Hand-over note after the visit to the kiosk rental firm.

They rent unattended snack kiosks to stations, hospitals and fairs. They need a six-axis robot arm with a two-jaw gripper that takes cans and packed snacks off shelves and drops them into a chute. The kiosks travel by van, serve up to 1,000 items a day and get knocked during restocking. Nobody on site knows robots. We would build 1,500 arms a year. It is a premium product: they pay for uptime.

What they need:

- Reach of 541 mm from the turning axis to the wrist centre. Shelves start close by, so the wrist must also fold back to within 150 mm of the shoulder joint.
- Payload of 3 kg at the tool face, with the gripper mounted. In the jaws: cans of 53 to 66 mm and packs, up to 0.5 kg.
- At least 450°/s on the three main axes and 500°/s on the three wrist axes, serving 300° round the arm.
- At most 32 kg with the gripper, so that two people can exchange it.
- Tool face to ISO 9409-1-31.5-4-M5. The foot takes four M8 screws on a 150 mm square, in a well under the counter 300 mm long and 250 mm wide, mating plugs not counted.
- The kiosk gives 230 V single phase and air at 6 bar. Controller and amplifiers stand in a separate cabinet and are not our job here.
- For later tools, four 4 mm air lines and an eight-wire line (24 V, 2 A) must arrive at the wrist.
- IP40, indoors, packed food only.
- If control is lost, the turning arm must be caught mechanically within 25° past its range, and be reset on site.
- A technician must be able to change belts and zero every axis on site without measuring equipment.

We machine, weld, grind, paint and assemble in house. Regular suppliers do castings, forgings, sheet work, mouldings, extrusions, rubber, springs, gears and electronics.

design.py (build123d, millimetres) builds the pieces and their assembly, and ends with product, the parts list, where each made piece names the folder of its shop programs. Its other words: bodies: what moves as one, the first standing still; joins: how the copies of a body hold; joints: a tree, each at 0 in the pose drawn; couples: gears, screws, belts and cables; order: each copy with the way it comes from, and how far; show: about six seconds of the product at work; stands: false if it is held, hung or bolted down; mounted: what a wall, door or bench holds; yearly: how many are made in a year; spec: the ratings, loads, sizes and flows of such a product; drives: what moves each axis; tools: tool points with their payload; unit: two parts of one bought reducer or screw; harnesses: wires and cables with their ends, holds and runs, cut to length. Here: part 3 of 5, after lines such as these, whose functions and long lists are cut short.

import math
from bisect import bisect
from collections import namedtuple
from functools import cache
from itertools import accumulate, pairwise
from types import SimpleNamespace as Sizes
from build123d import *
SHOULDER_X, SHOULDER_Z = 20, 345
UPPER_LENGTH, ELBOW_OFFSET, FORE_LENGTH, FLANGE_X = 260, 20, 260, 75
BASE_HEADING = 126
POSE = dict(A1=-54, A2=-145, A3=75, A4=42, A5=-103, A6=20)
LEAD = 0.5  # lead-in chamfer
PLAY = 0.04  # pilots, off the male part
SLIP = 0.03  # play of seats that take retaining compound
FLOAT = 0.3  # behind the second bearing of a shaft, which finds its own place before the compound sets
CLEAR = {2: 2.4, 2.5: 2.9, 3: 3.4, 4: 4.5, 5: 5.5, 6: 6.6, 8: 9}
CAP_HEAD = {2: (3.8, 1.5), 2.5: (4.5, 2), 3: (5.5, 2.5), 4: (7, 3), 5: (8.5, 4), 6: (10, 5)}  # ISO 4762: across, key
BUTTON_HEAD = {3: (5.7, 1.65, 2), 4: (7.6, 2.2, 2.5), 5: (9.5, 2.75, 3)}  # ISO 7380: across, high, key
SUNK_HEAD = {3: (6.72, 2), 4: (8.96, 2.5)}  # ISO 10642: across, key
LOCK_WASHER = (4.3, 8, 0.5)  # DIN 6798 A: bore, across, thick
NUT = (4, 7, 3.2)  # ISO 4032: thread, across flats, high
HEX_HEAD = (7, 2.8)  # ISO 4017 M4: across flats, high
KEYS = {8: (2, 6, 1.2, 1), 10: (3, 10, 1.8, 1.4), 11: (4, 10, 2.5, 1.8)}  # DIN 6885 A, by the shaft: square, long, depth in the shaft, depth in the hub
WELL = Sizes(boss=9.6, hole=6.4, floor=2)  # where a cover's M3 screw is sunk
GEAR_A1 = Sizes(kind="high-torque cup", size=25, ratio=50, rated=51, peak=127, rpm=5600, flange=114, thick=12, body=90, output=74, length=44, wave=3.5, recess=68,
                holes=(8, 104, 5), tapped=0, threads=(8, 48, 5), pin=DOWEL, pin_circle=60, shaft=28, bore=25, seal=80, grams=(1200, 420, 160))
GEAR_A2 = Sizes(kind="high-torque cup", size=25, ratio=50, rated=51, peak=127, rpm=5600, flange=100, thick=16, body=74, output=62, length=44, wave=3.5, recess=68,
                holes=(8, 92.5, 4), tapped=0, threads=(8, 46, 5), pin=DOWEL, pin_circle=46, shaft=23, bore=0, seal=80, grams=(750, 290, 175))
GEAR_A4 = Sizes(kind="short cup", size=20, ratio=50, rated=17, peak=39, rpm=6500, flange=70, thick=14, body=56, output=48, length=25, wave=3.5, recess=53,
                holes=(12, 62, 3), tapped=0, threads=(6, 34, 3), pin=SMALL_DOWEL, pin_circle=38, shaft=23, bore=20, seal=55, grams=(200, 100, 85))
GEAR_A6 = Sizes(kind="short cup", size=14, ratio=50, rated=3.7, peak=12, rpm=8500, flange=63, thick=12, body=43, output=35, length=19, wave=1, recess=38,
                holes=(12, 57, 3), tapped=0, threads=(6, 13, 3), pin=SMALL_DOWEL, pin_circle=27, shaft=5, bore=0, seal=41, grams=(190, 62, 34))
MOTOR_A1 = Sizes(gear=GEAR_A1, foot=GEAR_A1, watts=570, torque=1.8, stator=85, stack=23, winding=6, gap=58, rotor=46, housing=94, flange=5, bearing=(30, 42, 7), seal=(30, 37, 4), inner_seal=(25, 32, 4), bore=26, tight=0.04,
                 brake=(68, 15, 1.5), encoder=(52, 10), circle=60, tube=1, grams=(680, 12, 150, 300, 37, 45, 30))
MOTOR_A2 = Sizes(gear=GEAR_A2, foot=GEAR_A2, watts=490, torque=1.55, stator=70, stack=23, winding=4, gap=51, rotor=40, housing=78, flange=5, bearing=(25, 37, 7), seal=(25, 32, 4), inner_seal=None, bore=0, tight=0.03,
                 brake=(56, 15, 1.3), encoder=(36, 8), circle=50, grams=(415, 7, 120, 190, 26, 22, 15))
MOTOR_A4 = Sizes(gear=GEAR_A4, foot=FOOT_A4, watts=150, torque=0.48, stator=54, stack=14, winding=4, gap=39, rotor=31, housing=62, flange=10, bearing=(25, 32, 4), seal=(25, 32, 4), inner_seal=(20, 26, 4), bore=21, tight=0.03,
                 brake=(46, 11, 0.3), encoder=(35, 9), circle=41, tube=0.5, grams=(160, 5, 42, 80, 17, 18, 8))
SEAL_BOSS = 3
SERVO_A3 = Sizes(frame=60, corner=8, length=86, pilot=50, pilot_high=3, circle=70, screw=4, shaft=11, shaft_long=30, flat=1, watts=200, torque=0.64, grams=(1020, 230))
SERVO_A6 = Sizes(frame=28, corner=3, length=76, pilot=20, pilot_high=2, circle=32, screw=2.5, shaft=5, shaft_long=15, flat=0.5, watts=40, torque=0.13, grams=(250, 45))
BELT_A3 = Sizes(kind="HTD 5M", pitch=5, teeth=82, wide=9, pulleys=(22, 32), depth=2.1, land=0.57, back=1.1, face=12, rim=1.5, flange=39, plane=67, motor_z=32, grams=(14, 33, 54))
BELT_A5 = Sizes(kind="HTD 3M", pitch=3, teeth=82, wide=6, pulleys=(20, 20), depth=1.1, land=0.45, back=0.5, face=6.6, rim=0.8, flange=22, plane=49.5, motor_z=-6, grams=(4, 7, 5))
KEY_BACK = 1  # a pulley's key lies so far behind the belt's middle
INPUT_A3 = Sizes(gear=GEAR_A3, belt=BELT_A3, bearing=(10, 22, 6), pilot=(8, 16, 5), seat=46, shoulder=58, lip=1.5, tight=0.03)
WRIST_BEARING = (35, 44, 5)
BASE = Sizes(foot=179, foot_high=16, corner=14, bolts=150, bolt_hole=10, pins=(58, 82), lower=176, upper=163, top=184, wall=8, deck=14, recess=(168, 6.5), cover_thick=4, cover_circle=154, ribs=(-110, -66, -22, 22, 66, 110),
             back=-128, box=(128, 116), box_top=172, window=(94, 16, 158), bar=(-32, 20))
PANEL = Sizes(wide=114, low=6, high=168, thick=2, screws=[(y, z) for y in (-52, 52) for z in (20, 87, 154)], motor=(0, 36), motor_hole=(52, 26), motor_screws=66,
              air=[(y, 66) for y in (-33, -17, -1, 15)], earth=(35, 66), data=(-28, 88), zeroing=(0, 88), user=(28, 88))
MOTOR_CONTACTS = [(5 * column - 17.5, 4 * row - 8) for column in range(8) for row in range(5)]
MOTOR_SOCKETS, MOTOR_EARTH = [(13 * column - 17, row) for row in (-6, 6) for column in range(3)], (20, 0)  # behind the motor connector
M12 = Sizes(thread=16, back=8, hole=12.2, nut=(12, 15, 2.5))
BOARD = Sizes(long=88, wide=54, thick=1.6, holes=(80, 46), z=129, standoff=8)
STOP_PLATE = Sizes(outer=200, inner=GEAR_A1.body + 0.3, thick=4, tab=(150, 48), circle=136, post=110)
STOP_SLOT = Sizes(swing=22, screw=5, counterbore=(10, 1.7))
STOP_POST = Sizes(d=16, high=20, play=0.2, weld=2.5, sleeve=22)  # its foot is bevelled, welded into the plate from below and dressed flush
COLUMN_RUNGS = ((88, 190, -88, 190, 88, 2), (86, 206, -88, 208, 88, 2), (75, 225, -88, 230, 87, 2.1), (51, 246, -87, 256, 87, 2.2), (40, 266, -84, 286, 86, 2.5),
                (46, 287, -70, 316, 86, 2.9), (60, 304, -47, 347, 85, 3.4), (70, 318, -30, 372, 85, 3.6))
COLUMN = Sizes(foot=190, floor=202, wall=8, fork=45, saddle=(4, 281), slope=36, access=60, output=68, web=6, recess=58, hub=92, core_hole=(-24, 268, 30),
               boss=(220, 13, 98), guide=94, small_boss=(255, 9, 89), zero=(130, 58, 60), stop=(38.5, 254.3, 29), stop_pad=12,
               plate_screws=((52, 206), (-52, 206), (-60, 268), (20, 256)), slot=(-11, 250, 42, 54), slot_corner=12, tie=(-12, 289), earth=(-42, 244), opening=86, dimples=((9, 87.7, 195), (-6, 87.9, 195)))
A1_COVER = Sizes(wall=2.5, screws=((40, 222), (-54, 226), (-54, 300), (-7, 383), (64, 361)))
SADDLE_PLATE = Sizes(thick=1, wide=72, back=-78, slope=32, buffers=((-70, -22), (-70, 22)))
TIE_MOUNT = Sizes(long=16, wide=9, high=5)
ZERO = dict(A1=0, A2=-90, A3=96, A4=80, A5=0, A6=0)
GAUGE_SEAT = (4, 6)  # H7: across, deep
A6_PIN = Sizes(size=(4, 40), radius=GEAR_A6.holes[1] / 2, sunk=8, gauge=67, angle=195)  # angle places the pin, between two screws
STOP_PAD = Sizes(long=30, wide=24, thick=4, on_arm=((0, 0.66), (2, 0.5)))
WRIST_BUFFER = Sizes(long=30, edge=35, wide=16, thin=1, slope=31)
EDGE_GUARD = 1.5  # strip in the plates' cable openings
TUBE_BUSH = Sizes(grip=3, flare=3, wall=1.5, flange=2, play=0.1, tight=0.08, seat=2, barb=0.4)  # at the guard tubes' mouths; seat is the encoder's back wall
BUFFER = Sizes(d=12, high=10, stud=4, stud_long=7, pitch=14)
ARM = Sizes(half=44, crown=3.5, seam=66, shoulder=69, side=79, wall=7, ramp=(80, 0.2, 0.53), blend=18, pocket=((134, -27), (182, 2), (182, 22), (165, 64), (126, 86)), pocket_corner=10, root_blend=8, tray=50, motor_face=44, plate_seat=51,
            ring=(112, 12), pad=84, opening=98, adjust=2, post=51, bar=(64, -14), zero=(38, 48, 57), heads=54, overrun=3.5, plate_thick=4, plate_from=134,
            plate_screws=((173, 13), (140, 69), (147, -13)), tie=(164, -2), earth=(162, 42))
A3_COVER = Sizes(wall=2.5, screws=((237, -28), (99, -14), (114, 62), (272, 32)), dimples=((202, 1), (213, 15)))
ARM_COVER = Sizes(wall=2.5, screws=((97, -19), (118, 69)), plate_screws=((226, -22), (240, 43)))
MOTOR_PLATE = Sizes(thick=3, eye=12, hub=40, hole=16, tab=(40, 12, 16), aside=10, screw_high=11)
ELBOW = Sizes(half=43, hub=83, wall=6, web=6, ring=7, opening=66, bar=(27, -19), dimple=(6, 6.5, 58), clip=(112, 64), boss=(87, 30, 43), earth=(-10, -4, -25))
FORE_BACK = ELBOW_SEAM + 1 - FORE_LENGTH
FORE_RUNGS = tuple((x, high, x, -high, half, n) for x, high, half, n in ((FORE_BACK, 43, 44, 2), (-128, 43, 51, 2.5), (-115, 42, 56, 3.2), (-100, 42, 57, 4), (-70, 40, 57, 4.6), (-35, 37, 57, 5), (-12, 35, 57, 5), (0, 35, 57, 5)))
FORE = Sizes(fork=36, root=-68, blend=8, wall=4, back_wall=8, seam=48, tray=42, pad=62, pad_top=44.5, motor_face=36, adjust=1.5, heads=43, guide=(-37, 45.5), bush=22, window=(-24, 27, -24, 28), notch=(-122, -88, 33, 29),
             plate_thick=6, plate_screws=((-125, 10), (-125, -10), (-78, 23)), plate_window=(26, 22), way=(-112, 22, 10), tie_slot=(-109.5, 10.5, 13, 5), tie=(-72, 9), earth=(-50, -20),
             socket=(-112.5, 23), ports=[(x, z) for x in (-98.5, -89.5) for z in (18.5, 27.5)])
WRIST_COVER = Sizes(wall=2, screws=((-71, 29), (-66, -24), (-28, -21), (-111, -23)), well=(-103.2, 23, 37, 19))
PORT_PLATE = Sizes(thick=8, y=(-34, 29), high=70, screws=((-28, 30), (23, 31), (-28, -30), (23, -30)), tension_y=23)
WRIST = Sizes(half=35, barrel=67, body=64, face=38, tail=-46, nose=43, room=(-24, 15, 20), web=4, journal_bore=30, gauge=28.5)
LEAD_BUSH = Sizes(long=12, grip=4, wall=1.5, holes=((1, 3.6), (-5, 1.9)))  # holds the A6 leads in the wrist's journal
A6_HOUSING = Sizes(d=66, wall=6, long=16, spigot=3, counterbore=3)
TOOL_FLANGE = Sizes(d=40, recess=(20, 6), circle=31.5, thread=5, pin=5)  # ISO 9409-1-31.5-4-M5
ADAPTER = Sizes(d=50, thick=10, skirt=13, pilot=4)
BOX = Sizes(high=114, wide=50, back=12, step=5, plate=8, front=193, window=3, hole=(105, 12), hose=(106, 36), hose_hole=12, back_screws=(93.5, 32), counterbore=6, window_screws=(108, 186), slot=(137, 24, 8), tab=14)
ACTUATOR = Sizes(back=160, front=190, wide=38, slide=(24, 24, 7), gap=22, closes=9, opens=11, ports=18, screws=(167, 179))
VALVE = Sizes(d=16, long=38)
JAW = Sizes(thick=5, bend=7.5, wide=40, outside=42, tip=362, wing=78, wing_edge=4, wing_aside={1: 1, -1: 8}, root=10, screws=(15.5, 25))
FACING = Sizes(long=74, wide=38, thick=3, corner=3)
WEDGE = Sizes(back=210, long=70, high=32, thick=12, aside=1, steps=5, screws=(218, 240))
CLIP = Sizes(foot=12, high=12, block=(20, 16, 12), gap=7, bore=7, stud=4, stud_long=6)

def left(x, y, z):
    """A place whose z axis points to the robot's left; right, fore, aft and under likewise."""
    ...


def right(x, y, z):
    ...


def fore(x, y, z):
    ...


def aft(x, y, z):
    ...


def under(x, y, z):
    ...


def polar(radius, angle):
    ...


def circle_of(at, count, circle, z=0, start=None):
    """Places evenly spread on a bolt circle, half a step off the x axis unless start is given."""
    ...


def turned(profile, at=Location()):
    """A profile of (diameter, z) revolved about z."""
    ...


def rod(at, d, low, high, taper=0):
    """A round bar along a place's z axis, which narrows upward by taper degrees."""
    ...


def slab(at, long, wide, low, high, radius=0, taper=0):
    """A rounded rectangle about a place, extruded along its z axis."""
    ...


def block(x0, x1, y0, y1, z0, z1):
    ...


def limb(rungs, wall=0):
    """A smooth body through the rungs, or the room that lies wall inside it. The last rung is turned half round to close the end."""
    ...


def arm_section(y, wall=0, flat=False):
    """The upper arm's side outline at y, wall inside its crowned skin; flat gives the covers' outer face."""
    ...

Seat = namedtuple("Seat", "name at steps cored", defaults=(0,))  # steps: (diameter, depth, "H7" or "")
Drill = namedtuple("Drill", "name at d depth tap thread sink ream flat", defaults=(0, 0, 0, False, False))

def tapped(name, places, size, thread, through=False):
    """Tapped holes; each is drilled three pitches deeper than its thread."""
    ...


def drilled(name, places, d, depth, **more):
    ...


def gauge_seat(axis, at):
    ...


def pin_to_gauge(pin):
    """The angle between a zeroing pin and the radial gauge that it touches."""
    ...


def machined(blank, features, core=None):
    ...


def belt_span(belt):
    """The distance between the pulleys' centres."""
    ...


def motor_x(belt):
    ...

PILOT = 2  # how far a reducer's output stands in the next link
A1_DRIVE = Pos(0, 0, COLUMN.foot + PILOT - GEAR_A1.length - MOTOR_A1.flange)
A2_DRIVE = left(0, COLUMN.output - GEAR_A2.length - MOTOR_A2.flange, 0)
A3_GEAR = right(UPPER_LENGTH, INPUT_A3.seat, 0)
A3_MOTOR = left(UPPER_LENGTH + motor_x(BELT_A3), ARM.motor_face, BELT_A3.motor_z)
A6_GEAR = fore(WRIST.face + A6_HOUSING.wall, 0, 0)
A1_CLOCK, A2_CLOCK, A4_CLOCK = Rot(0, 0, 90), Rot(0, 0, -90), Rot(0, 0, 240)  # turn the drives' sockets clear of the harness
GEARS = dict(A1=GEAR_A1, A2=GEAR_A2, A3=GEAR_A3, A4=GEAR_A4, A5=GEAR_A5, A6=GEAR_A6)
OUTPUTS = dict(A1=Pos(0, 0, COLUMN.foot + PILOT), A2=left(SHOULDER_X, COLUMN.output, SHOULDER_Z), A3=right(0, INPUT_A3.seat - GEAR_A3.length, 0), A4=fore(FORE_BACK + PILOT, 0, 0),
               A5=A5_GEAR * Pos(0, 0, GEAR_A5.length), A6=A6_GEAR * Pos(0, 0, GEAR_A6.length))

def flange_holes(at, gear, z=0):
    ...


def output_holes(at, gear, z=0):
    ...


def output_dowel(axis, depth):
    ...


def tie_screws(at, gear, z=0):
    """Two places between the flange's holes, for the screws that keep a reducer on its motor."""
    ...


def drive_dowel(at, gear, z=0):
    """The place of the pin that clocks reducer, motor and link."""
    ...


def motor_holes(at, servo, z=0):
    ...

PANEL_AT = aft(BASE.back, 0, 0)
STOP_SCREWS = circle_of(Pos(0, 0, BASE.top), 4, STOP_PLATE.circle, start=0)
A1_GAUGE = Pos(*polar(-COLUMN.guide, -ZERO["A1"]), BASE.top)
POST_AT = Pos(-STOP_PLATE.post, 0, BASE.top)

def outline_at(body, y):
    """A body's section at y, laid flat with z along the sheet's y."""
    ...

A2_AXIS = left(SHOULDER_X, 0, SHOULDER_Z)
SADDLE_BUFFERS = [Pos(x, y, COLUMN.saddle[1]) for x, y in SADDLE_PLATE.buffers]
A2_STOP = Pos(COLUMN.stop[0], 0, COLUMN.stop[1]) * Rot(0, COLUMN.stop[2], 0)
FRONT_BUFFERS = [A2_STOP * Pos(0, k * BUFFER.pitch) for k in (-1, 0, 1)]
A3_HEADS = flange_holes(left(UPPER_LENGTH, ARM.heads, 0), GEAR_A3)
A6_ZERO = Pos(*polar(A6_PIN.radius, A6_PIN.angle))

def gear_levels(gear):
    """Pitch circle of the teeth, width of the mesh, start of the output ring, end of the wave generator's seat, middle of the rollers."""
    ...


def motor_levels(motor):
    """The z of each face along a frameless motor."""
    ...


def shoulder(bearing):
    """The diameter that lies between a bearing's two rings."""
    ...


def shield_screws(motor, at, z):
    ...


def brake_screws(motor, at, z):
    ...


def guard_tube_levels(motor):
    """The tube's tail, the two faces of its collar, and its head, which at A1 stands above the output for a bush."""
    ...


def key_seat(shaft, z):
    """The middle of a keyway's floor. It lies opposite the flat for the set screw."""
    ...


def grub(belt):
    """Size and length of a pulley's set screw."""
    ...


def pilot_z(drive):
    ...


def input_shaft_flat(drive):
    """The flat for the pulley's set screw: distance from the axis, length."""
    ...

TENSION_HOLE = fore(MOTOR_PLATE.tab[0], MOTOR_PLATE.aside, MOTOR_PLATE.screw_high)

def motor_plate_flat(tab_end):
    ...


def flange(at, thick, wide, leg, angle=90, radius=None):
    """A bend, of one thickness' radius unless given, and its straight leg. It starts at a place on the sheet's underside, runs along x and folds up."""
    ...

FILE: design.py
def motor_plate_features():
    return tapped("Tension screw", [TENSION_HOLE], 4, MOTOR_PLATE.thick, True)


def make_motor_plate():
    (reach, wide, high), thick = MOTOR_PLATE.tab, MOTOR_PLATE.thick
    with BuildPart() as plate:
        extrude(motor_plate_flat(reach - 2 * thick), thick)
        add(flange(Pos(reach - 2 * thick, MOTOR_PLATE.aside), thick, wide, high - 2 * thick))
    return machined(plate.part, motor_plate_features())


# ================================================================ A6 housing and tool flange
def a6_housing_profile():
    d, long, wall, spigot, pilot = A6_HOUSING.d, A6_HOUSING.long, A6_HOUSING.wall, WRIST.nose - PLAY, SERVO_A6.pilot
    return [(GEAR_A6.flange + 1, long), (d - 1, long), (d, long - LEAD), (d, 1), (d - 2, 0), (spigot, 0), (spigot, LEAD - A6_HOUSING.spigot), (spigot - 1, -A6_HOUSING.spigot), (WRIST.nose - 4, -A6_HOUSING.spigot),
            (WRIST.nose - 4, 0), (pilot + 0.8, 0), (pilot, 0.4), (pilot, wall), (GEAR_A6.flange, wall), (GEAR_A6.flange, long - LEAD)]


def a6_housing_features():
    wall = Pos(0, 0, A6_HOUSING.wall)
    return [*drilled("Reducer screws", flange_holes(wall, GEAR_A6), CLEAR[3], A6_HOUSING.wall + 0.5), *drilled("Motor screws", motor_holes(wall, SERVO_A6), CLEAR[2.5], A6_HOUSING.wall + 0.5),
            *drilled("Counterbores", motor_holes(wall, SERVO_A6), 5, A6_HOUSING.counterbore, flat=True), Drill("Zeroing pin", wall * A6_ZERO, A6_PIN.size[0] + 0.1, A6_HOUSING.wall + 0.5)]


def make_a6_housing():
    return machined(turned(a6_housing_profile()), a6_housing_features())


FLANGE_SEAT = A6_GEAR.position.X + GEAR_A6.length - FLANGE_X
FLANGE_FLOOR = -TOOL_FLANGE.recess[1] - 3  # the screw heads lie under the centring recess
A6_GAUGE = Rot(0, 0, A6_PIN.angle + ZERO["A6"] + pin_to_gauge(A6_PIN)) * fore(TOOL_FLANGE.d / 2, 0, A6_PIN.gauge - FLANGE_X)


def tool_flange_profile():
    d, recess, back = TOOL_FLANGE.d - SLIP, TOOL_FLANGE.recess[0], FLANGE_SEAT - PILOT
    return [(recess + 1, 0), (d - 1, 0), (d, -LEAD), (d, back + LEAD), (d - 1, back), (GEAR_A6.output + 0.8, back), (GEAR_A6.output, back + 0.4), (GEAR_A6.output, FLANGE_SEAT), (7, FLANGE_SEAT), (7, FLANGE_FLOOR),
            (recess, FLANGE_FLOOR), (recess, -LEAD)]


def tool_flange_features():
    dowel = output_dowel("A6", 5)
    return [*tapped("Tool screws", circle_of(Location(), 4, TOOL_FLANGE.circle), TOOL_FLANGE.thread, 7.3), *drilled("Tool pin", [Pos(0, TOOL_FLANGE.circle / 2)], TOOL_FLANGE.pin, 7, ream=True),
            *drilled("Output screws", output_holes(Pos(0, 0, FLANGE_FLOOR), GEAR_A6), CLEAR[3], 3.5), dowel._replace(at=fore(FLANGE_X, 0, 0).inverse() * dowel.at)]


def tool_flange_jig_holes():
    return [gauge_seat("A6", A6_GAUGE)]


def make_tool_flange():
    return machined(turned(tool_flange_profile()), tool_flange_features() + tool_flange_jig_holes())


# ================================================================ plates
def cut_plate(flat, thick, features=()):
    with BuildPart() as plate:
        extrude(flat, thick, dir=(0, 0, 1))
    return machined(plate.part, features)


def on_top(spots, thick):
    return [Pos(x, y, thick) for x, y in spots]


def stop_slots(wide):
    with BuildSketch() as slots:
        for k in range(len(STOP_SCREWS)):
            middle = k * 360 / len(STOP_SCREWS)
            SlotArc(Edge.make_three_point_arc(*[polar(STOP_PLATE.circle / 2, middle + side * STOP_SLOT.swing) for side in (-1, 0, 1)]), wide)
    return slots.sketch


def stop_plate_flat():
    reach, wide = STOP_PLATE.tab
    with BuildSketch() as flat:
        Circle(STOP_PLATE.outer / 2)
        RectangleRounded(reach, wide, 2, align=(Align.MAX, Align.CENTER))
        Circle(STOP_PLATE.inner / 2, mode=Mode.SUBTRACT)
        add(stop_slots(CLEAR[STOP_SLOT.screw]), mode=Mode.SUBTRACT)
        with Locations((-STOP_PLATE.post, 0)):
            Circle((STOP_POST.d + STOP_POST.play) / 2, mode=Mode.SUBTRACT)
        with Locations(Pos(0, 0, -BASE.top) * A1_GAUGE):
            Circle(GAUGE_SEAT[0] / 2 + 0.5, mode=Mode.SUBTRACT)
    return flat.sketch


def make_stop_plate():
    wide, deep = STOP_SLOT.counterbore
    with BuildPart() as plate:
        extrude(stop_plate_flat(), STOP_PLATE.thick, dir=(0, 0, 1))
        extrude(Pos(0, 0, STOP_PLATE.thick) * stop_slots(wide), deep, dir=(0, 0, -1), mode=Mode.SUBTRACT)
    return plate.part


def stop_post_profile():
    d, high, weld = STOP_POST.d, STOP_PLATE.thick + STOP_POST.high, STOP_POST.weld
    return [(0, high), (d - 2, high), (d, high - 1), (d, weld), (d - 2 * weld, 0), (0, 0)]


def make_stop_post():
    return machined(turned(stop_post_profile()), [])


def bottom_cover_flat():
    with BuildSketch() as flat:
        Circle(BASE.recess[0] / 2 - 0.5)
        with PolarLocations(BASE.cover_circle / 2, 4, 45):
            Circle(CLEAR[4] / 2, mode=Mode.SUBTRACT)
    return flat.sketch


def make_bottom_cover():
    return cut_plate(bottom_cover_flat(), BASE.cover_thick)


BOARD_HOLES = [(x * BOARD.holes[0] / 2, y * BOARD.holes[1] / 2) for x in (-1, 1) for y in (-1, 1)]


def connector_panel_flat():
    y, z = PANEL.motor
    holes = ((PANEL.screws + [PANEL.earth], CLEAR[4]), (PANEL.air, 8.2), ([PANEL.data, PANEL.zeroing, PANEL.user], M12.hole), ([(y + s * PANEL.motor_screws / 2, z) for s in (-1, 1)], CLEAR[3]))
    with BuildSketch() as flat:
        with Locations((0, (PANEL.low + PANEL.high) / 2)):
            RectangleRounded(PANEL.wide, PANEL.high - PANEL.low, 6)
        with Locations(PANEL.motor):
            RectangleRounded(*PANEL.motor_hole, 3, mode=Mode.SUBTRACT)
        for spots, d in holes:
            with Locations(spots):
                Circle(d / 2, mode=Mode.SUBTRACT)
    return flat.sketch


def connector_panel_features():
    return drilled("Clinch standoffs", on_top([(x, y + BOARD.z) for x, y in BOARD_HOLES], PANEL.thick), 4.2, PANEL.thick + 1)


def make_connector_panel():
    return cut_plate(connector_panel_flat(), PANEL.thick, connector_panel_features())


def make_position_board():
    with BuildPart() as board:
        with BuildSketch():
            Rectangle(BOARD.long, BOARD.wide)
            with Locations(BOARD_HOLES):
                Circle(1.6, mode=Mode.SUBTRACT)
        extrude(amount=BOARD.thick)
    return board.part


def saddle_plate_flat(end):
    with BuildSketch() as flat:
        with Locations((SADDLE_PLATE.back, 0)):
            Rectangle(end - SADDLE_PLATE.back, SADDLE_PLATE.wide, align=(Align.MIN, Align.CENTER))
        fillet(flat.vertices().group_by(Axis.X)[0], 6)
        with Locations(SADDLE_PLATE.buffers):
            Circle(CLEAR[BUFFER.stud] / 2, mode=Mode.SUBTRACT)
    return flat.sketch

def make_saddle_plate():
    with BuildPart() as plate:
        extrude(saddle_plate_flat(COLUMN.saddle[0] + 0.5), SADDLE_PLATE.thick)
        add(flange(under(COLUMN.saddle[0] + 0.5, 0, SADDLE_PLATE.thick), SADDLE_PLATE.thick, SADDLE_PLATE.wide, SADDLE_PLATE.slope, COLUMN.slope))
    return plate.part


def column_plate_flat():
    x, z, wide, high = COLUMN.slot
    with BuildSketch() as flat:
        add(outline_at(limb(COLUMN_RUNGS, A1_COVER.wall + 0.6), -COLUMN.fork - ARM.plate_thick))
        Rectangle(300, 2 * (COLUMN.foot + A1_COVER.wall + 1.5), mode=Mode.SUBTRACT)
        with Locations((SHOULDER_X, SHOULDER_Z)):
            Circle(COLUMN.opening / 2, mode=Mode.SUBTRACT)
        with Locations((x, z)):
            RectangleRounded(wide, high, COLUMN.slot_corner, mode=Mode.SUBTRACT)
        with Locations(COLUMN.plate_screws):
            Circle(CLEAR[4] / 2, mode=Mode.SUBTRACT)
    return flat.sketch


def column_plate_features():
    thick = ARM.plate_thick
    return tapped("Cover and tie mount", on_top(A1_COVER.screws + (COLUMN.tie,), thick), 3, thick, True) + tapped("Earth screw", on_top([COLUMN.earth], thick), 4, thick, True)


def make_column_plate():
    return cut_plate(column_plate_flat(), ARM.plate_thick, column_plate_features())


def arm_plate_flat():
    y = ARM.half + ARM.plate_thick
    with BuildSketch() as flat:
        add(Plane.XZ.offset(y).to_local_coords(Face(Wire(arm_section(-y, ARM_COVER.wall + 0.8)))))
        Rectangle(2 * ARM.plate_from, 300, mode=Mode.SUBTRACT)
        with Locations((ARM.plate_from, BELT_A3.motor_z - 4)):  # room for the harness and the motor's plugs
            RectangleRounded(40, 64, 8, mode=Mode.SUBTRACT)
        with Locations((UPPER_LENGTH, 0)):
            Circle(ELBOW.opening / 2, mode=Mode.SUBTRACT)
        with Locations(ARM.plate_screws):
            Circle(CLEAR[4] / 2, mode=Mode.SUBTRACT)
    return flat.sketch


def arm_plate_features():
    thick = ARM.plate_thick
    return tapped("Cover and tie mount", on_top(ARM_COVER.plate_screws + (ARM.tie,), thick), 3, thick, True) + tapped("Earth screw", on_top([ARM.earth], thick), 4, thick, True)


def make_arm_plate():
    return cut_plate(arm_plate_flat(), ARM.plate_thick, arm_plate_features())


def bearing_plate_flat():
    x, long, high = FORE.way
    with BuildSketch() as flat:
        add(outline_at(limb(FORE_RUNGS, WRIST_COVER.wall + 0.5), -FORE.fork - FORE.plate_thick))
        with Locations((FORE_BACK, 0)):
            Rectangle(12, 100, mode=Mode.SUBTRACT)
        Circle(shoulder(WRIST_BEARING) / 2, mode=Mode.SUBTRACT)
        with Locations((motor_x(BELT_A5), BELT_A5.motor_z)):
            RectangleRounded(*FORE.plate_window, 5, mode=Mode.SUBTRACT)
        with Locations((x, 0)):  # the wrist's wires come out here
            RectangleRounded(long, high, 3, mode=Mode.SUBTRACT)
        with Locations(FORE.tie_slot[:2]):  # leaves a bridge for their tie
            SlotOverall(*FORE.tie_slot[2:], mode=Mode.SUBTRACT)
        with Locations(FORE.socket):
            Circle(M12.hole / 2, mode=Mode.SUBTRACT)
    return flat.sketch


def bearing_plate_features():
    def below(spots):
        return [under(x, z, 0) for x, z in spots]

    return [Seat("Support bearing", under(0, 0, 0), ((WRIST_BEARING[1] + SLIP, WRIST_BEARING[2] + FLOAT, "H7"),), shoulder(WRIST_BEARING)), *drilled("Plate screws", below(FORE.plate_screws), CLEAR[4], FORE.plate_thick + 0.5),
            *tapped("Cover and tie mount", below(WRIST_COVER.screws + (FORE.tie,)), 3, FORE.plate_thick, True), *tapped("Earth screw", below([FORE.earth]), 4, FORE.plate_thick, True),
            *tapped("Air ports", below(FORE.ports), 5, FORE.plate_thick, True)]


def make_bearing_plate():
    return cut_plate(bearing_plate_flat(), FORE.plate_thick, bearing_plate_features())


def port_plate_flat():
    with BuildSketch() as flat:
        with Locations((sum(PORT_PLATE.y) / 2, 0)):
            RectangleRounded(PORT_PLATE.y[1] - PORT_PLATE.y[0], PORT_PLATE.high, 4)
    return flat.sketch


def port_plate_features():
    thick = PORT_PLATE.thick
    return [*drilled("Screws", on_top(PORT_PLATE.screws, thick), CLEAR[3], thick + 1, sink=SUNK_HEAD[3][0]),
            *tapped("Tension screw", [Pos(PORT_PLATE.tension_y, BELT_A5.motor_z, thick)], 4, thick, True)]


def make_port_plate():
    return cut_plate(port_plate_flat(), PORT_PLATE.thick, port_plate_features())


def wrist_buffer_section():
    """A wedge, on whose slope the A6 housing lands flat."""
    wide, thin = WRIST_BUFFER.wide, WRIST_BUFFER.thin
    return [(0, 0), (0, thin), (-wide, thin + wide * math.tan(math.radians(WRIST_BUFFER.slope))), (-wide, 0)]


def make_wrist_buffer():
    with BuildPart() as buffer:
        with BuildSketch(Plane.YZ):
            Polygon(wrist_buffer_section(), align=None)
        extrude(amount=WRIST_BUFFER.long / 2, both=True)
    return buffer.part


# ================================================================ gripper
BOX_BACK = FLANGE_X + ADAPTER.thick + BOX.step  # the box stands back from the back plate's face, to clear the forearm until A5 is on its buffer
BOX_INSIDE = BOX.high / 2 - BOX.plate
BOX_SIDE = BOX.wide / 2 - BOX.window
WINDOW_SCREWS = [(x, z * (BOX.high - BOX.plate) / 2) for x in BOX.window_screws for z in (-1, 1)]
JAW_BACK = ACTUATOR.front + ACTUATOR.slide[2]
WEDGE_MIDDLE = WEDGE.aside + WEDGE.thick / 2


def tool_adapter_profile():
    """The skirt centres on the tool flange's 40 h8."""
    bore, skirt = TOOL_FLANGE.d, ADAPTER.skirt
    return [(12, ADAPTER.thick), (ADAPTER.d, ADAPTER.thick), (ADAPTER.d, 1 - skirt), (ADAPTER.d - 2, -skirt), (bore + 2, -skirt), (bore + 1, LEAD - skirt), (bore + 1, -ADAPTER.pilot - 1), (bore, -ADAPTER.pilot), (bore, 0), (12, 0)]


def tool_adapter_features():
    return [*drilled("Tool screws", circle_of(Location(), 4, TOOL_FLANGE.circle, ADAPTER.thick), CLEAR[5], ADAPTER.thick + 0.5),
            *drilled("Tool pin", [Pos(0, TOOL_FLANGE.circle / 2, ADAPTER.thick)], TOOL_FLANGE.pin + 0.2, ADAPTER.thick + 0.5)]


def tool_adapter_jig_holes():
    wall = (ADAPTER.d - TOOL_FLANGE.d) / 2
    return [Drill("Way for the A6 gauge", A6_GAUGE * Pos(0, 0, wall), GAUGE_SEAT[0] + 1, wall + 0.5)]


def make_tool_adapter():
    return machined(turned(tool_adapter_profile()), tool_adapter_features() + tool_adapter_jig_holes())


def back_plate_flat():
    with BuildSketch() as flat:
        Rectangle(2 * BOX_SIDE - 0.4, 2 * BOX_INSIDE)
    return flat.sketch


def back_plate_features():
    screws = circle_of(Location(), 4, TOOL_FLANGE.circle, BOX.back)
    return [*drilled("Counterbores", screws, 10, BOX.counterbore, flat=True), *drilled("Tool screws", screws, CLEAR[5], BOX.back + 0.5),
            Drill("Tool pin", Pos(0, TOOL_FLANGE.circle / 2, BOX.back), TOOL_FLANGE.pin + 0.1, BOX.back + 0.5)]


def back_plate_jig_holes():
    x, apart = BOX.back_screws
    return tapped("Box plate screws", [side(k * apart / 2, s * BOX_INSIDE, x - FLANGE_X - ADAPTER.thick) for side, s in ((left, 1), (right, -1)) for k in (-1, 1)], 3, 9)


def make_back_plate():
    return cut_plate(back_plate_flat(), BOX.back, back_plate_features() + back_plate_jig_holes())


BOX_SCREWS = on_top([(BOX.back_screws[0], k * BOX.back_screws[1] / 2) for k in (-1, 1)], BOX.plate)


def box_plate_flat():
    with BuildSketch() as flat:
        with Locations((BOX_BACK, 0)):
            Rectangle(BOX.front - BOX_BACK, 2 * BOX_SIDE, align=(Align.MIN, Align.CENTER))
        with Locations((BOX.hole[0], 0)):
            Circle(BOX.hole[1] / 2, mode=Mode.SUBTRACT)
        with Locations((BOX.slot[0], 0)):
            Rectangle(BOX.tab, BOX.wide)  # tabs that place the windows
            SlotOverall(*BOX.slot[1:], mode=Mode.SUBTRACT)
    return flat.sketch


def box_plate_features():
    middle = BOX.plate / 2
    return [*drilled("Actuator screws", [Pos(x, 0, BOX.plate) for x in ACTUATOR.screws], CLEAR[4], BOX.plate + 1, sink=SUNK_HEAD[4][0]),
            *drilled("Back plate screws", BOX_SCREWS, CLEAR[3], BOX.plate + 1),
            *tapped("Window screws", [side(x, s * BOX_SIDE, middle) for side, s in ((left, 1), (right, -1)) for x in BOX.window_screws], 3, 6)]


def make_box_plate():
    return cut_plate(box_plate_flat(), BOX.plate, box_plate_features())


def window_flat():
    with BuildSketch() as flat:
        with Locations((BOX_BACK + 0.5, 0)):
            RectangleRounded(BOX.front - BOX_BACK - 0.5, BOX.high, 2, align=(Align.MIN, Align.CENTER))
        with Locations((BOX.slot[0], 0)), GridLocations(0, BOX.high, 1, 2):
            RectangleRounded(BOX.tab + 0.6, 2 * BOX.plate + 0.6, 0.5, mode=Mode.SUBTRACT)
        with Locations(WINDOW_SCREWS):
            Circle(CLEAR[3] / 2, mode=Mode.SUBTRACT)
    return flat.sketch


def make_window():
    return cut_plate(window_flat(), BOX.window)


def hose_window_flat():
    with BuildSketch() as flat:
        add(window_flat())
        with Locations(BOX.hose):
            Circle(BOX.hose_hole / 2, mode=Mode.SUBTRACT)
    return flat.sketch


def make_hose_window():
    return cut_plate(hose_window_flat(), BOX.window)


ACTUATOR_SCREWS = [end(x, 0, s * BOX_INSIDE) for end, s in ((Pos, 1), (under, -1)) for x in ACTUATOR.screws]
ACTUATOR_PORTS = [aft(ACTUATOR.back, 0, s * ACTUATOR.ports) for s in (1, -1)]
SLIDE_SCREWS = [fore(JAW_BACK, 0, z) for z in JAW.screws]


def make_actuator_body():
    front, wide = ACTUATOR.front, ACTUATOR.slide[1]
    with BuildPart() as body:
        add(slab(left((ACTUATOR.back + front) / 2, 0, 0), front - ACTUATOR.back, 2 * BOX_INSIDE, -ACTUATOR.wide / 2, ACTUATOR.wide / 2, 3))
        add(block(front - 5, front, -wide / 2 + 3.9, wide / 2 - 3.9, 0.9 - BOX_INSIDE, BOX_INSIDE - 0.9), mode=Mode.SUBTRACT)  # T slot
        add(block(front - 8.1, front - 2.9, -wide / 2 - 0.1, wide / 2 + 0.1, 0.9 - BOX_INSIDE, BOX_INSIDE - 0.9), mode=Mode.SUBTRACT)
        add(block(front - 12.1, front - 8, -5.4, 5.4, 12 - BOX_INSIDE, BOX_INSIDE - 12), mode=Mode.SUBTRACT)  # for the racks
        with Locations(ACTUATOR_SCREWS):
            Hole(2, 10)
        with Locations(ACTUATOR_PORTS):
            Hole(2.5, 6)
    return body.part


def make_actuator_slide():
    front, (long, wide, _), start = ACTUATOR.front, ACTUATOR.slide, ACTUATOR.gap / 2
    with BuildPart() as slide:
        add(block(front + 0.1, JAW_BACK, -wide / 2, wide / 2, start, start + long))
        add(block(front - 4, front + 1, 4 - wide / 2, wide / 2 - 4, start, start + long))
        add(block(front - 8, front - 3, -wide / 2, wide / 2, start, start + long))
        add([block(front - 12, front - 8.4, 0.2, 5.2, start - 30, start + 14), block(front - 9, front - 7, 0.2, 5.2, start, start + 14)])  # rack
        with Locations(SLIDE_SCREWS):
            Hole(2, 8)
    return slide.part


def make_flow_control():
    with BuildPart() as valve:
        Cylinder(VALVE.d / 2, VALVE.long, align=(Align.CENTER, Align.CENTER, Align.MIN))
        fillet(valve.edges().filter_by(GeomType.CIRCLE), 4)
        add(rod(Location(), 5, -4, 0))
        Hole(1.2)
    return valve.part


def jaw_features(side):
    return [*drilled("Slide screws", [aft(JAW_BACK, 0, side * z) for z in JAW.screws], CLEAR[4], JAW.thick + 1),
            *drilled("Wedge screws", [jaw_face(side) * under(x, -WEDGE_MIDDLE, 0) for x in WEDGE.screws], CLEAR[3], JAW.thick + 1)]


def jaw_face(side):
    """The outer face of a jaw's blade, with z toward the other jaw."""
    return under(0, 0, JAW.outside) if side > 0 else Pos(0, 0, -JAW.outside)


def make_jaw(side):
    face, thick, bend, aside = jaw_face(side), JAW.thick, JAW.thick + JAW.bend, JAW.wing_aside[side]
    with BuildPart() as jaw:
        add(face * block(JAW_BACK + bend, JAW.tip, -JAW.wide / 2, JAW.wide / 2, 0, thick))
        add(flange(face * Pos(JAW_BACK + bend, 0) * Rot(0, 0, 180), thick, JAW.wide, JAW.outside - JAW.root - bend, radius=JAW.bend))
        add(slab(face * Pos(JAW.tip - JAW.wing / 2, side * JAW.wide / 2), JAW.wing, 2 * aside, 0, thick))
        add(flange(face * Pos(JAW.tip - JAW.wing / 2, side * (JAW.wide / 2 + aside)) * Rot(0, 0, side * 90), thick, JAW.wing, JAW.outside - JAW.wing_edge - bend, radius=JAW.bend))
    return machined(jaw.part, jaw_features(side))


def make_jaw_facing():
    with BuildPart() as facing:
        with BuildSketch():
            RectangleRounded(FACING.long, FACING.wide, FACING.corner)
        extrude(amount=FACING.thick)
    return facing.part


def wedge_flat():
    high, step = WEDGE.high, WEDGE.long / WEDGE.steps
    rise = (high - 3) / WEDGE.steps
    teeth = [point for k in range(WEDGE.steps) for point in ((WEDGE.long - k * step, 3 + k * rise), (WEDGE.long - (k + 0.6) * step, 4 + k * rise))]
    with BuildSketch() as flat:
        Polygon((0, 0), (WEDGE.long, 0), *teeth, (2, high), (0, high), align=None)
    return flat.sketch


def wedge_features():
    return tapped("Screws", [right(x - WEDGE.back, 0, WEDGE.thick / 2) for x in WEDGE.screws], 3, 9)


def make_wedge():
    return cut_plate(wedge_flat(), WEDGE.thick, wedge_features())


# ================================================================ standard parts
def keyed(profile, key, top, deep):
    """A turned screw with a hexagon socket."""
    with BuildPart() as screw:
        add(turned(profile))
        with BuildSketch(Plane.XY.offset(top)):
            RegularPolygon(key / 2, 6, major_radius=False)
        extrude(amount=-deep, mode=Mode.SUBTRACT)
    return screw.part


def shank(d, long):
    return [(d, 0.12 * d - long), (0.76 * d, -long), (0, -long)]


def make_cap_screw(d, long):
    head, key = CAP_HEAD[d]
    return keyed([(0, d), (0.9 * head, d), (head, 0.9 * d), (head, 0), (d, 0), *shank(d, long)], key, d, 0.55 * d)


def make_button_screw(d, long):
    head, high, key = BUTTON_HEAD[d]
    return keyed([(0, high), (0.45 * head, high), (0.91 * head, 0.4 * high), (head, 0.15 * high), (head, 0), (d, 0), *shank(d, long)], key, high, 0.65 * high)


def make_sunk_screw(d, long):
    head, key = SUNK_HEAD[d]
    return keyed([(0, 0), (head, 0), (d, (d - head) / 2), *shank(d, long)], key, 0, 0.4 * d)


def make_set_screw(d, long):
    return keyed([(0, 0), (d, 0), *shank(d, long)], d / 2, 0, 0.39 * long)


def make_pin(d, long):
    return turned([(0, 0), (0.8 * d, 0), (d, 0.1 * d), (d, long - 0.1 * d), (0.8 * d, long), (0, long)])


def make_nut(d, flats, high, z=0):
    with BuildPart() as nut:
        with BuildSketch(Plane.XY.offset(z)):
            RegularPolygon(flats / 2, 6, major_radius=False)
            Circle(d / 2, mode=Mode.SUBTRACT)
        extrude(amount=high)
    return nut.part


def make_hex_screw(d, long):
    with BuildPart() as screw:
        with BuildSketch():
            RegularPolygon(HEX_HEAD[0] / 2, 6, major_radius=False)
        extrude(amount=HEX_HEAD[1])
        add(turned([(0, 0), (d, 0), *shank(d, long)]))
    return screw.part


def make_m12_connector():  # IEC 61076-2-101, rear mounting; 7.5 of thread stay free on the wrist's plate
    return turned([(0, -M12.back), (12, -M12.back), (12, -3), (15, -3), (15, 0), (12, 0), (12, M12.thread), (10, M12.thread), (10, M12.thread - 9), (0, M12.thread - 9)])


def make_bulkhead():
    return turned([(2.5, -12), (9, -12), (9, -3), (11, -3), (11, 0), (8, 0), (8, 12), (4, 12), (4, 2), (2.5, 2)])


def make_air_fitting():
    return turned([(2.5, -3), (5, -3), (5, 0), (8, 0), (8, 12), (2.5, 12)])


def make_motor_connector():
    long, wide = PANEL.motor_hole
    with BuildPart() as housing:
        add(slab(Location(), PANEL.motor_screws + 10, wide + 8, -6, 0, 4))
        add(slab(Location(), long - 0.6, wide - 0.6, -12, 18, 3))
        add(slab(Location(), long - 5, wide - 5, 6, 18, 2), mode=Mode.SUBTRACT)
        with Locations((0, 0, 10)), Locations(MOTOR_CONTACTS):
            Cylinder(0.8, 8)
        with Locations((0, 0, -13)), Locations(MOTOR_SOCKETS):
            Box(11, 8, 2)
        with GridLocations(PANEL.motor_screws, 0, 2, 1):
            Hole(1.5)
    return housing.part


def make_tie_mount():
    with BuildPart() as mount:
        Box(TIE_MOUNT.long, TIE_MOUNT.wide, TIE_MOUNT.high, align=(Align.CENTER, Align.CENTER, Align.MIN))
        with Locations((-4, 0, TIE_MOUNT.high)):
            CounterSinkHole(CLEAR[3] / 2, SUNK_HEAD[3][0] / 2, counter_sink_angle=90)
        with Locations((3.5, 0, 2)):
            Box(5, TIE_MOUNT.wide, 2.4, mode=Mode.SUBTRACT)
    return mount.part


def make_buffer():
    return turned([(0, -BUFFER.stud_long), (BUFFER.stud, -BUFFER.stud_long), (BUFFER.stud, 0), (BUFFER.d, 0), (BUFFER.d - 1, BUFFER.high - 1), (BUFFER.d - 3, BUFFER.high), (0, BUFFER.high)])


def make_harness_bush():
    """Carries the guard tube's bore on through the forearm's wall, and grips nothing."""
    d, long, bore = FORE.bush + TUBE_BUSH.tight, FORE.back_wall - PILOT, GEAR_A4.bore - 2 * MOTOR_A4.tube
    return turned([(bore + 1, -long), (d - 0.6, -long), (d, 0.3 - long), (d, 0), (FORE.bush + 3, 0), (FORE.bush + 3, 1.5), (bore + 2.4, 1.5), (bore + 0.7, 1), (bore, 0), (bore, 1 - long)])


def make_lead_bush():
    d, bore, long = 1.03 * WRIST.journal_bore, WRIST.journal_bore - 2 * LEAD_BUSH.wall, LEAD_BUSH.long
    with BuildPart() as bush:
        add(turned([(0, -long), (d - 2, -long), (d, 1 - long), (d, 0), (d + 2, 0), (d + 2, 1.5), (bore + 2, 1.5), (bore, 0), (bore, LEAD_BUSH.grip - long), (0, LEAD_BUSH.grip - long)]))
        add([rod(Pos(x, 0), hole, -long, 0) for x, hole in LEAD_BUSH.holes], mode=Mode.SUBTRACT)
    return bush.part


def make_hose_grommet():
    d, long = BOX.hose_hole, BOX.window
    return turned([(CLIP.bore, -long - 1.5), (d + 0.5, -long - 1.5), (d + 2, -long), (d, -long), (d, 0), (d + 3, 0), (d + 3, 1.5), (CLIP.bore, 1.5)])


def make_edge_guard(wide, high=0):
    """A rounded strip round the inside of a round opening, or of a slot."""
    with BuildPart() as strip:
        with BuildSketch():
            for inset, mode in ((0, Mode.ADD), (EDGE_GUARD, Mode.SUBTRACT)):
                RectangleRounded(wide - 2 * inset, high - 2 * inset, COLUMN.slot_corner - inset, mode=mode) if high else Circle(wide / 2 - inset, mode=mode)
        extrude(amount=ARM.plate_thick)
        fillet([edge for face in strip.faces().filter_by(Plane.XY) for edge in face.inner_wires()[0].edges()], 0.8 * EDGE_GUARD)
    return strip.part


def make_clip_post():
    return turned([(0, -CLIP.stud_long), (CLIP.stud, -CLIP.stud_long), (CLIP.stud, 0), (CLIP.foot, 0), (CLIP.foot, 2), (CLIP.foot - 4, 3), (CLIP.foot - 4, CLIP.high - CLIP.block[2] / 2), (0, CLIP.high - CLIP.block[2] / 2)])


def make_clip_saddle():
    long, wide, high = CLIP.block
    with BuildPart() as saddle:
        with BuildSketch(Plane.YZ), Locations((0, CLIP.high)):
            RectangleRounded(wide, high, 3)
            Circle(CLIP.bore / 2, mode=Mode.SUBTRACT)
        extrude(amount=long / 2, both=True)
        add(block(-CLIP.gap / 2, CLIP.gap / 2, -wide, wide, CLIP.high - CLIP.bore / 2 - 0.5, CLIP.high + high), mode=Mode.SUBTRACT)  # parts the two prongs
    return saddle.part


def make_low_clip():
    with BuildPart() as clip:
        add(Pos(0, 0, CLIP.block[2] / 2 - CLIP.high) * make_clip_saddle())
        add(rod(Location(), CLIP.stud, -CLIP.stud_long, 0))
    return clip.part


ON_BASE = Rot(0, 0, BASE_HEADING)
ON_COLUMN = ON_BASE * Rot(0, 0, -POSE["A1"])
ON_ARM = ON_COLUMN * Pos(SHOULDER_X, 0, SHOULDER_Z) * Rot(0, POSE["A2"], 0)
ON_ELBOW = ON_ARM * Pos(UPPER_LENGTH, 0, 0) * Rot(0, POSE["A3"], 0)
ON_FOREARM = ON_ELBOW * Pos(FORE_LENGTH, 0, ELBOW_OFFSET) * Rot(-POSE["A4"], 0, 0)
ON_WRIST = ON_FOREARM * Rot(0, POSE["A5"], 0)
ON_FLANGE = ON_WRIST * Rot(-POSE["A6"], 0, 0)
FLIP = Rot(180, 0, 0)

# ================================================================ copies, joins and the order of assembly
# "glue" on a round seat is retaining compound. Screws in the drives, set screws and studs go in with threadlocker.
COPIES, JOINS, STANDARD = {}, [], {}
BODIES = {"base": []}
SCREW_KINDS = {"Cap": "ISO4762", "Stainless cap": "ISO4762", "Hex": "ISO4017", "Button": "ISO7380", "Stainless": "ISO7380", "Sunk": "ISO10642", "Set": "ISO4026"}


def point(at, *xyz):
    return [round(v, 4) for v in (at * Pos(*xyz)).position]


def way(at, *xyz):
    return [round(v, 6) for v in ((at * Pos(*xyz)).position - at.position).normalized()]


def lift(at, z):
    return at * Pos(0, 0, z)


def fit(piece, body, at, *joins):
    """Places a copy of a piece on a body, with its joins as (other copy, kind), and gives its name."""
    COPIES.setdefault(piece, []).append(at)
    name = f"{piece}-{len(COPIES[piece])}"
    BODIES.setdefault(body, []).append(name)
    JOINS.extend([name, other, kind] for other, kind in joins)
    return name


def put(names, at, travel):
    """A step: the copies come along a place's z axis, from behind if travel is negative."""
    return {"put": [names] if isinstance(names, str) else names, "from": way(at, 0, 0, travel), "travel": abs(travel)}


def group(name, steps, at, travel):
    return [{"group": name, "steps": steps}, put("@" + name, at, travel)]


def screws(kind, d, long, body, frame, places, z=0):
    piece = f"{kind} screw M{d}x{long}"
    STANDARD[piece] = f"{SCREW_KINDS[kind]} M{d}x{long}"
    return put([fit(piece, body, frame * lift(at, z)) for at in places], frame * places[0], long + 14)


def bearing(name, at, shaft, shaft_body, housing, housing_body):
    return [fit(f"{name} inner ring", shaft_body, at, (shaft, "press")), fit(f"{name} outer ring", housing_body, at, (housing, "glue"))]


MESHES, MOTORS, BELTS = {}, {}, {}


def wave_generator(axis, at, body, shaft, join="press"):
    return put(fit(f"{axis} wave generator", body, at, (shaft, join)), at, 30)


def reducer(axis, at, fixed, moving):
    """A strain wave unit goes over its wave generator, onto its O-ring; moving is the next link's body and frame."""
    seal = fit(f"{axis} O-ring", fixed, lift(at, 0.4))
    parts = [fit(f"{axis} circular spline", fixed, at), fit(f"{axis} flexspline", moving[0], moving[1] * lift(OUTPUTS[axis], -GEARS[axis].length))]
    MESHES[axis] = [f"{axis} wave generator-1", parts[1]]
    return [put(seal, at, 30), put(parts, at, 90)]


def dowel(pin, body, at, into):
    """A dowel is pressed in until its middle is at this place."""
    return put(fit("Dowel {}x{}".format(*pin), body, lift(at, -pin[1] / 2), (into, "press")), at, 14)


def link_dowel(axis, body, frame, link):
    return dowel(GEARS[axis].pin, body, frame * output_dowel(axis, 0).at, link)


def frameless_motor(axis, motor, at, fixed):
    """The steps that build a frameless motor on the bench. While the wave generator is pressed on one end of the shaft, the other end is still bare and stands on the anvil."""
    z, turning, gear, face = motor_levels(motor), f"{axis} rotor", motor.gear, lift(at, motor.flange)
    housing, shield, shaft = fit(f"{axis} motor housing", fixed, at), fit(f"{axis} end shield", fixed, at), fit(f"{axis} rotor shaft", turning, at)
    MOTORS[axis] = [fit(f"{axis} stator", fixed, at, (housing, "glue")), fit(f"{axis} magnet ring", turning, at, (shaft, "glue"))]
    rotor = [{"put": [shaft]}, put(MOTORS[axis][1], at, -70), put(bearing(f"{axis} motor bearing", lift(at, z.wall), shaft, turning, housing, fixed), at, 40),
             put(bearing(f"{axis} motor bearing", lift(at, z.rear), shaft, turning, shield, fixed), at, -50)]
    round_tube = [put(fit(f"{axis} inner seal", turning, lift(face, gear_levels(gear)[3] + 0.5), (f"{axis} wave generator-1", "press")), at, 15),
                  put(fit(f"{axis} tube bush", fixed, lift(at, z.tail), (f"{axis} encoder-1", "snap")), at, -10)] if motor.bore else []
    return [{"put": [housing]},
            dowel(motor.foot.pin, fixed, drive_dowel(at, motor.foot, motor.foot.pin[1] / 4), housing),
            put(fit(f"{axis} shaft seal", fixed, lift(face, SEAL_BOSS - motor.seal[2]), (housing, "press")), at, 15),
            put([MOTORS[axis][0], fit(f"{axis} stator potting", fixed, at)], at, -50),
            *group(turning, rotor, at, -80),
            put(shield, at, -50),
            screws("Cap", 2, 10, fixed, at, shield_screws(motor, Location(), z.rim)),
            wave_generator(axis, face, turning, shaft),
            put([fit(f"{axis} brake", fixed, at), fit(f"{axis} brake disc", turning, at, (shaft, "press"))], at, -40),
            put([fit(f"{axis} encoder", fixed, at), fit(f"{axis} encoder ring", turning, at, (shaft, "glue"))], at, -20),
            screws("Cap", 2.5, motor.brake[1] + 5, fixed, at, brake_screws(motor, Location(), z.brake), 1.5),
            *round_tube]


def frameless_drive(axis, motor, at, fixed, moving):
    """Two screws tie a motor and its reducer into a unit."""
    gear, face = motor.gear, lift(at, motor.flange)
    return [*frameless_motor(axis, motor, at, fixed), *reducer(axis, face, fixed, moving), screws("Cap", 3, gear.thick + 4, fixed, face, tie_screws(Location(), gear), gear.thick)]


def guard_tube(axis, motor, at, body):
    """The tube turns with the output, and keeps the harness off the rotor shaft. It is bonded in at its head, its tail runs in a bush, and it is hardened for the seal that runs on it."""
    tube, head = fit(f"{axis} guard tube", body, at, (MESHES[axis][1], "glue")), lift(at, guard_tube_levels(motor)[3])
    return [put(tube, at, 140)] + ([put(fit("A1 mouth bush", body, head, (tube, "press")), at, 10)] if motor is MOTOR_A1 else [])


def belt_plane(frame, drive, motor):
    """A place on the motor's axis in the belt's middle plane, with x toward the reducer."""
    x, _, z = motor.position
    return frame * Plane((x, drive.belt.plane, z), (-motor_x(drive.belt), 0, -z), (0, 1, 0)).location


def key_name(shaft):
    return "Key {0}x{0}x{1}".format(*KEYS[shaft])


def shaft_key(d, body, pulley, shaft):
    seat = pulley * key_seat(d, -KEY_BACK)
    return put(fit(key_name(d), body, seat, (shaft, "glue")), seat, 6)


def input_shaft(axis, drive, at, plane, link, fixed, moving):
    body, pulley = f"{axis} input", plane * Pos(belt_span(drive.belt), 0)
    shaft = fit(f"{body} shaft", body, lift(pulley, drive.seat - drive.belt.plane) * FLIP)
    return group(body, [{"put": [shaft]}, wave_generator(axis, at, body, shaft),
                        put(bearing(f"{body} bearing", lift(at, drive.seat - drive.shoulder), shaft, body, link, fixed), at, -35),
                        put(bearing(f"{axis} pilot bearing", lift(at, pilot_z(drive)), shaft, body, f"{axis} flexspline-1", moving), at, 15),
                        shaft_key(drive.bearing[0], body, pulley, shaft)], at, 120)


def servo(axis, at, shaft_at, fixed):
    MOTORS[axis] = [fit(f"{axis} motor", fixed, at), fit(f"{axis} motor rotor", f"{axis} rotor", shaft_at)]
    return MOTORS[axis]


def belt_set(axis, drive, motor, plane, fixed):
    """Each pulley is keyed and bonded to its shaft. It goes on with its set screw started, which holds it in the belt's plane and is tightened from between the shafts at the motor, and from the side away from the motor at the input."""
    belt, places, pulleys = drive.belt, [plane, plane * Pos(belt_span(drive.belt), 0)], []
    steps, (size, long) = [shaft_key(motor.shaft, f"{axis} rotor", plane, f"{axis} motor rotor-1")], grub(belt)
    shafts = (("motor", f"{axis} rotor", f"{axis} motor rotor-1", motor.shaft / 2 - motor.flat), ("input", f"{axis} input", f"{axis} input shaft-1", input_shaft_flat(drive)[0]))
    for at, (name, body, shaft, flat) in zip(places, shafts):
        pulleys.append(fit(f"{axis} {name} pulley", body, at, (shaft, "glue")))
        steps += group(f"{body} pulley", [{"put": pulleys[-1:]}, screws("Set", size, long, body, at, [fore(flat + long, 0, 0)])], plane, 30)
    BELTS[axis] = pulleys, fit(f"{axis} belt", fixed, plane), belt.pulleys[1] / belt.pulleys[0]
    return steps + [{"put": [BELTS[axis][1]], "in_place": "wound"}]  # hooked over the slackened motor's pulley and slid onto the plain one


def tie_mount(body, frame, at):
    return [put(fit("Tie mount", body, frame * at * Pos(4, 0)), frame * at, 20), screws("Sunk", 3, 8, body, frame, [at], TIE_MOUNT.high)]


def zero_pin(piece, pin, body, at, link):
    return put(fit(piece, body, lift(at, -pin.sunk), (link, "press")), at, 20)


def stop_pad(body, at, on, piece="Stop pad"):
    """A3 and A5 meet these about half a degree past the ends of their range."""
    return put(fit(piece, body, at, (on, "glue")), at, 8)


def earth_screw(body, at):
    return [put(fit("Earth lock washer", body, at), at, 20), put(fit("Earth screw", body, lift(at, LOCK_WASHER[2])), at, 20)]


def on_fork_floor(k, share):
    start, end = (Vector(x, 0, z) for x, z in ARM.pocket[k : k + 2])
    return Plane(start + (end - start) * share, (0, 1, 0), Vector(0, 1, 0).cross(end - start)).location


def cover(piece, body, frame, wells, clip=None):
    name = fit(piece, body, frame)
    steps = [put(name, frame * wells[0], 60)]
    if clip:
        nut = fit("Nut M4", body, frame * lift(clip, -A3_COVER.wall) * FLIP)
        steps = group(piece, [{"put": [name]}, put([fit(part, body, frame * clip) for part in ("Clip post", "Clip saddle")], frame * clip, 20), put(nut, frame * clip, -20)], frame * wells[0], 60)
    if piece == "A2 cover":  # lowered in behind the stop post
        steps[-1] = {"put": steps[-1]["put"], "path": [point(frame, 0, 15, 0), [0, 0, 9], point(frame, 0, 40, 0)]}
    return steps + [screws("Button", 3, 6, body, frame, wells, WELL.floor)]

def on_panel(spot):
    return ON_BASE * PANEL_AT * Pos(*spot)


def panel_steps():
    out = ON_BASE * PANEL_AT
    panel = fit("Connector panel", "base", out)
    steps = [{"put": [panel]}, put([fit("Standoff", "base", lift(on_panel((x, y + BOARD.z)), PANEL.thick) * FLIP, (panel, "press")) for x, y in BOARD_HOLES], out, 20),
             put(fit("Motor connector", "base", on_panel(PANEL.motor)), out, -30),
             screws("Button", 3, 8, "base", on_panel(PANEL.motor), [Pos(s * PANEL.motor_screws / 2, 0) for s in (-1, 1)], PANEL.thick)]
    for piece, spots in (("Data connector", [PANEL.data]), ("Zeroing connector", [PANEL.zeroing]), ("User connector", [PANEL.user]), ("Air bulkhead", PANEL.air)):
        steps += [put([fit(piece, "base", on_panel(spot)) for spot in spots], out, -25), put([fit(f"{piece} nut", "base", lift(on_panel(spot), PANEL.thick)) for spot in spots], out, 25)]
    earth = on_panel(PANEL.earth)
    return steps + [put(fit("Earth stud", "base", earth * FLIP), out, -30), put(fit("Earth lock washer", "base", lift(earth, PANEL.thick)), out, 25),
                    *[put(fit("Nut M4", "base", lift(earth, PANEL.thick + LOCK_WASHER[2] + k * NUT[2])), out, 25) for k in range(2)],  # the second takes the controller's earth lead
                    put(fit("Position board", "base", BOARD_AT), BOARD_AT, 20), screws("Button", 3, 6, "base", BOARD_AT, on_top(BOARD_HOLES, BOARD.thick))]


def base_steps():
    drive, top, post = ON_BASE * A1_DRIVE * A1_CLOCK, lift(ON_BASE, BASE.top), ON_BASE * POST_AT
    return [{"put": [fit("Base", "base", ON_BASE)]},
            *group("A1 drive", frameless_drive("A1", MOTOR_A1, drive, "base", ("column", ON_COLUMN)) + guard_tube("A1", MOTOR_A1, drive, "column"), drive, 125),
            screws("Cap", 5, 25, "base", drive, flange_holes(Location(), GEAR_A1), MOTOR_A1.flange + GEAR_A1.thick),
            *group("stop", [{"put": [fit("Stop plate", "base", top)]}, put(fit("Stop post", "base", post, ("Stop plate-1", "weld")), top, 30)], top, 40),
            screws("Button", STOP_SLOT.screw, 16, "base", ON_BASE, STOP_SCREWS, STOP_PLATE.thick - STOP_SLOT.counterbore[1]),
            *group("column", [{"put": [fit("Column", "column", ON_COLUMN)]}, *[link_dowel(axis, "column", ON_COLUMN, "Column-1") for axis in ("A1", "A2")]], top, 40),
            screws("Cap", 5, 16, "column", ON_COLUMN, output_holes(Location(), GEAR_A1), COLUMN.floor),
            put(fit("Saddle plate", "column", lift(ON_COLUMN, COLUMN.saddle[1])), ON_COLUMN, 150),
            put([fit("Buffer", "column", ON_COLUMN * lift(at, SADDLE_PLATE.thick)) for at in SADDLE_BUFFERS], ON_COLUMN, 20),
            put([fit("Buffer", "column", ON_COLUMN * at) for at in FRONT_BUFFERS], ON_COLUMN * A2_STOP, 20)]


def upper_arm_steps():
    body, drive, gear, motor = "upper arm", ON_ARM * A2_DRIVE * A2_CLOCK, ON_ARM * A3_GEAR, ON_ARM * A3_MOTOR
    link, plane, plate = fit("Upper arm", body, ON_ARM), belt_plane(ON_ARM, INPUT_A3, A3_MOTOR), lift(motor, ARM.plate_seat - ARM.motor_face)
    jack = ARM.post - HEX_HEAD[1] - MOTOR_PLATE.tab[0]  # the screw's head pushes on the post, and a spanner reaches it and its nut between the belt's spans
    tensioner = [{"put": [fit("Motor plate", body, plate)]}, put(fit("Nut M4", body, plate * TENSION_HOLE), plate * TENSION_HOLE, 10), screws("Hex", 4, 16, body, plate, [TENSION_HOLE], jack)]
    steps = [{"put": [link]},
             *group("A2 drive", frameless_drive("A2", MOTOR_A2, drive, body, ("column", ON_COLUMN)), drive, 120),
             screws("Cap", 4, 30, body, drive, flange_holes(Location(), GEAR_A2), MOTOR_A2.flange + GEAR_A2.thick),
             *input_shaft("A3", INPUT_A3, gear, plane, link, body, "elbow"),
             *reducer("A3", gear, body, ("elbow", ON_ELBOW)),
             screws("Cap", 3, 20, body, ON_ARM, A3_HEADS),
             put(servo("A3", motor, lift(plane, ARM.motor_face - BELT_A3.plane), body), motor, -130),
             *group("tensioner", tensioner, motor, 40),
             screws("Cap", 4, 16, body, plate, motor_holes(Location(), SERVO_A3), MOTOR_PLATE.thick),
             *belt_set("A3", INPUT_A3, SERVO_A3, plane, body),
             *[stop_pad(body, ON_ARM * on_fork_floor(*spot), link) for spot in STOP_PAD.on_arm]]
    return [*group(body, steps, drive, -40), screws("Cap", 5, 14, "column", ON_COLUMN, output_holes(A2_AXIS, GEAR_A2), COLUMN.output + COLUMN.web)]
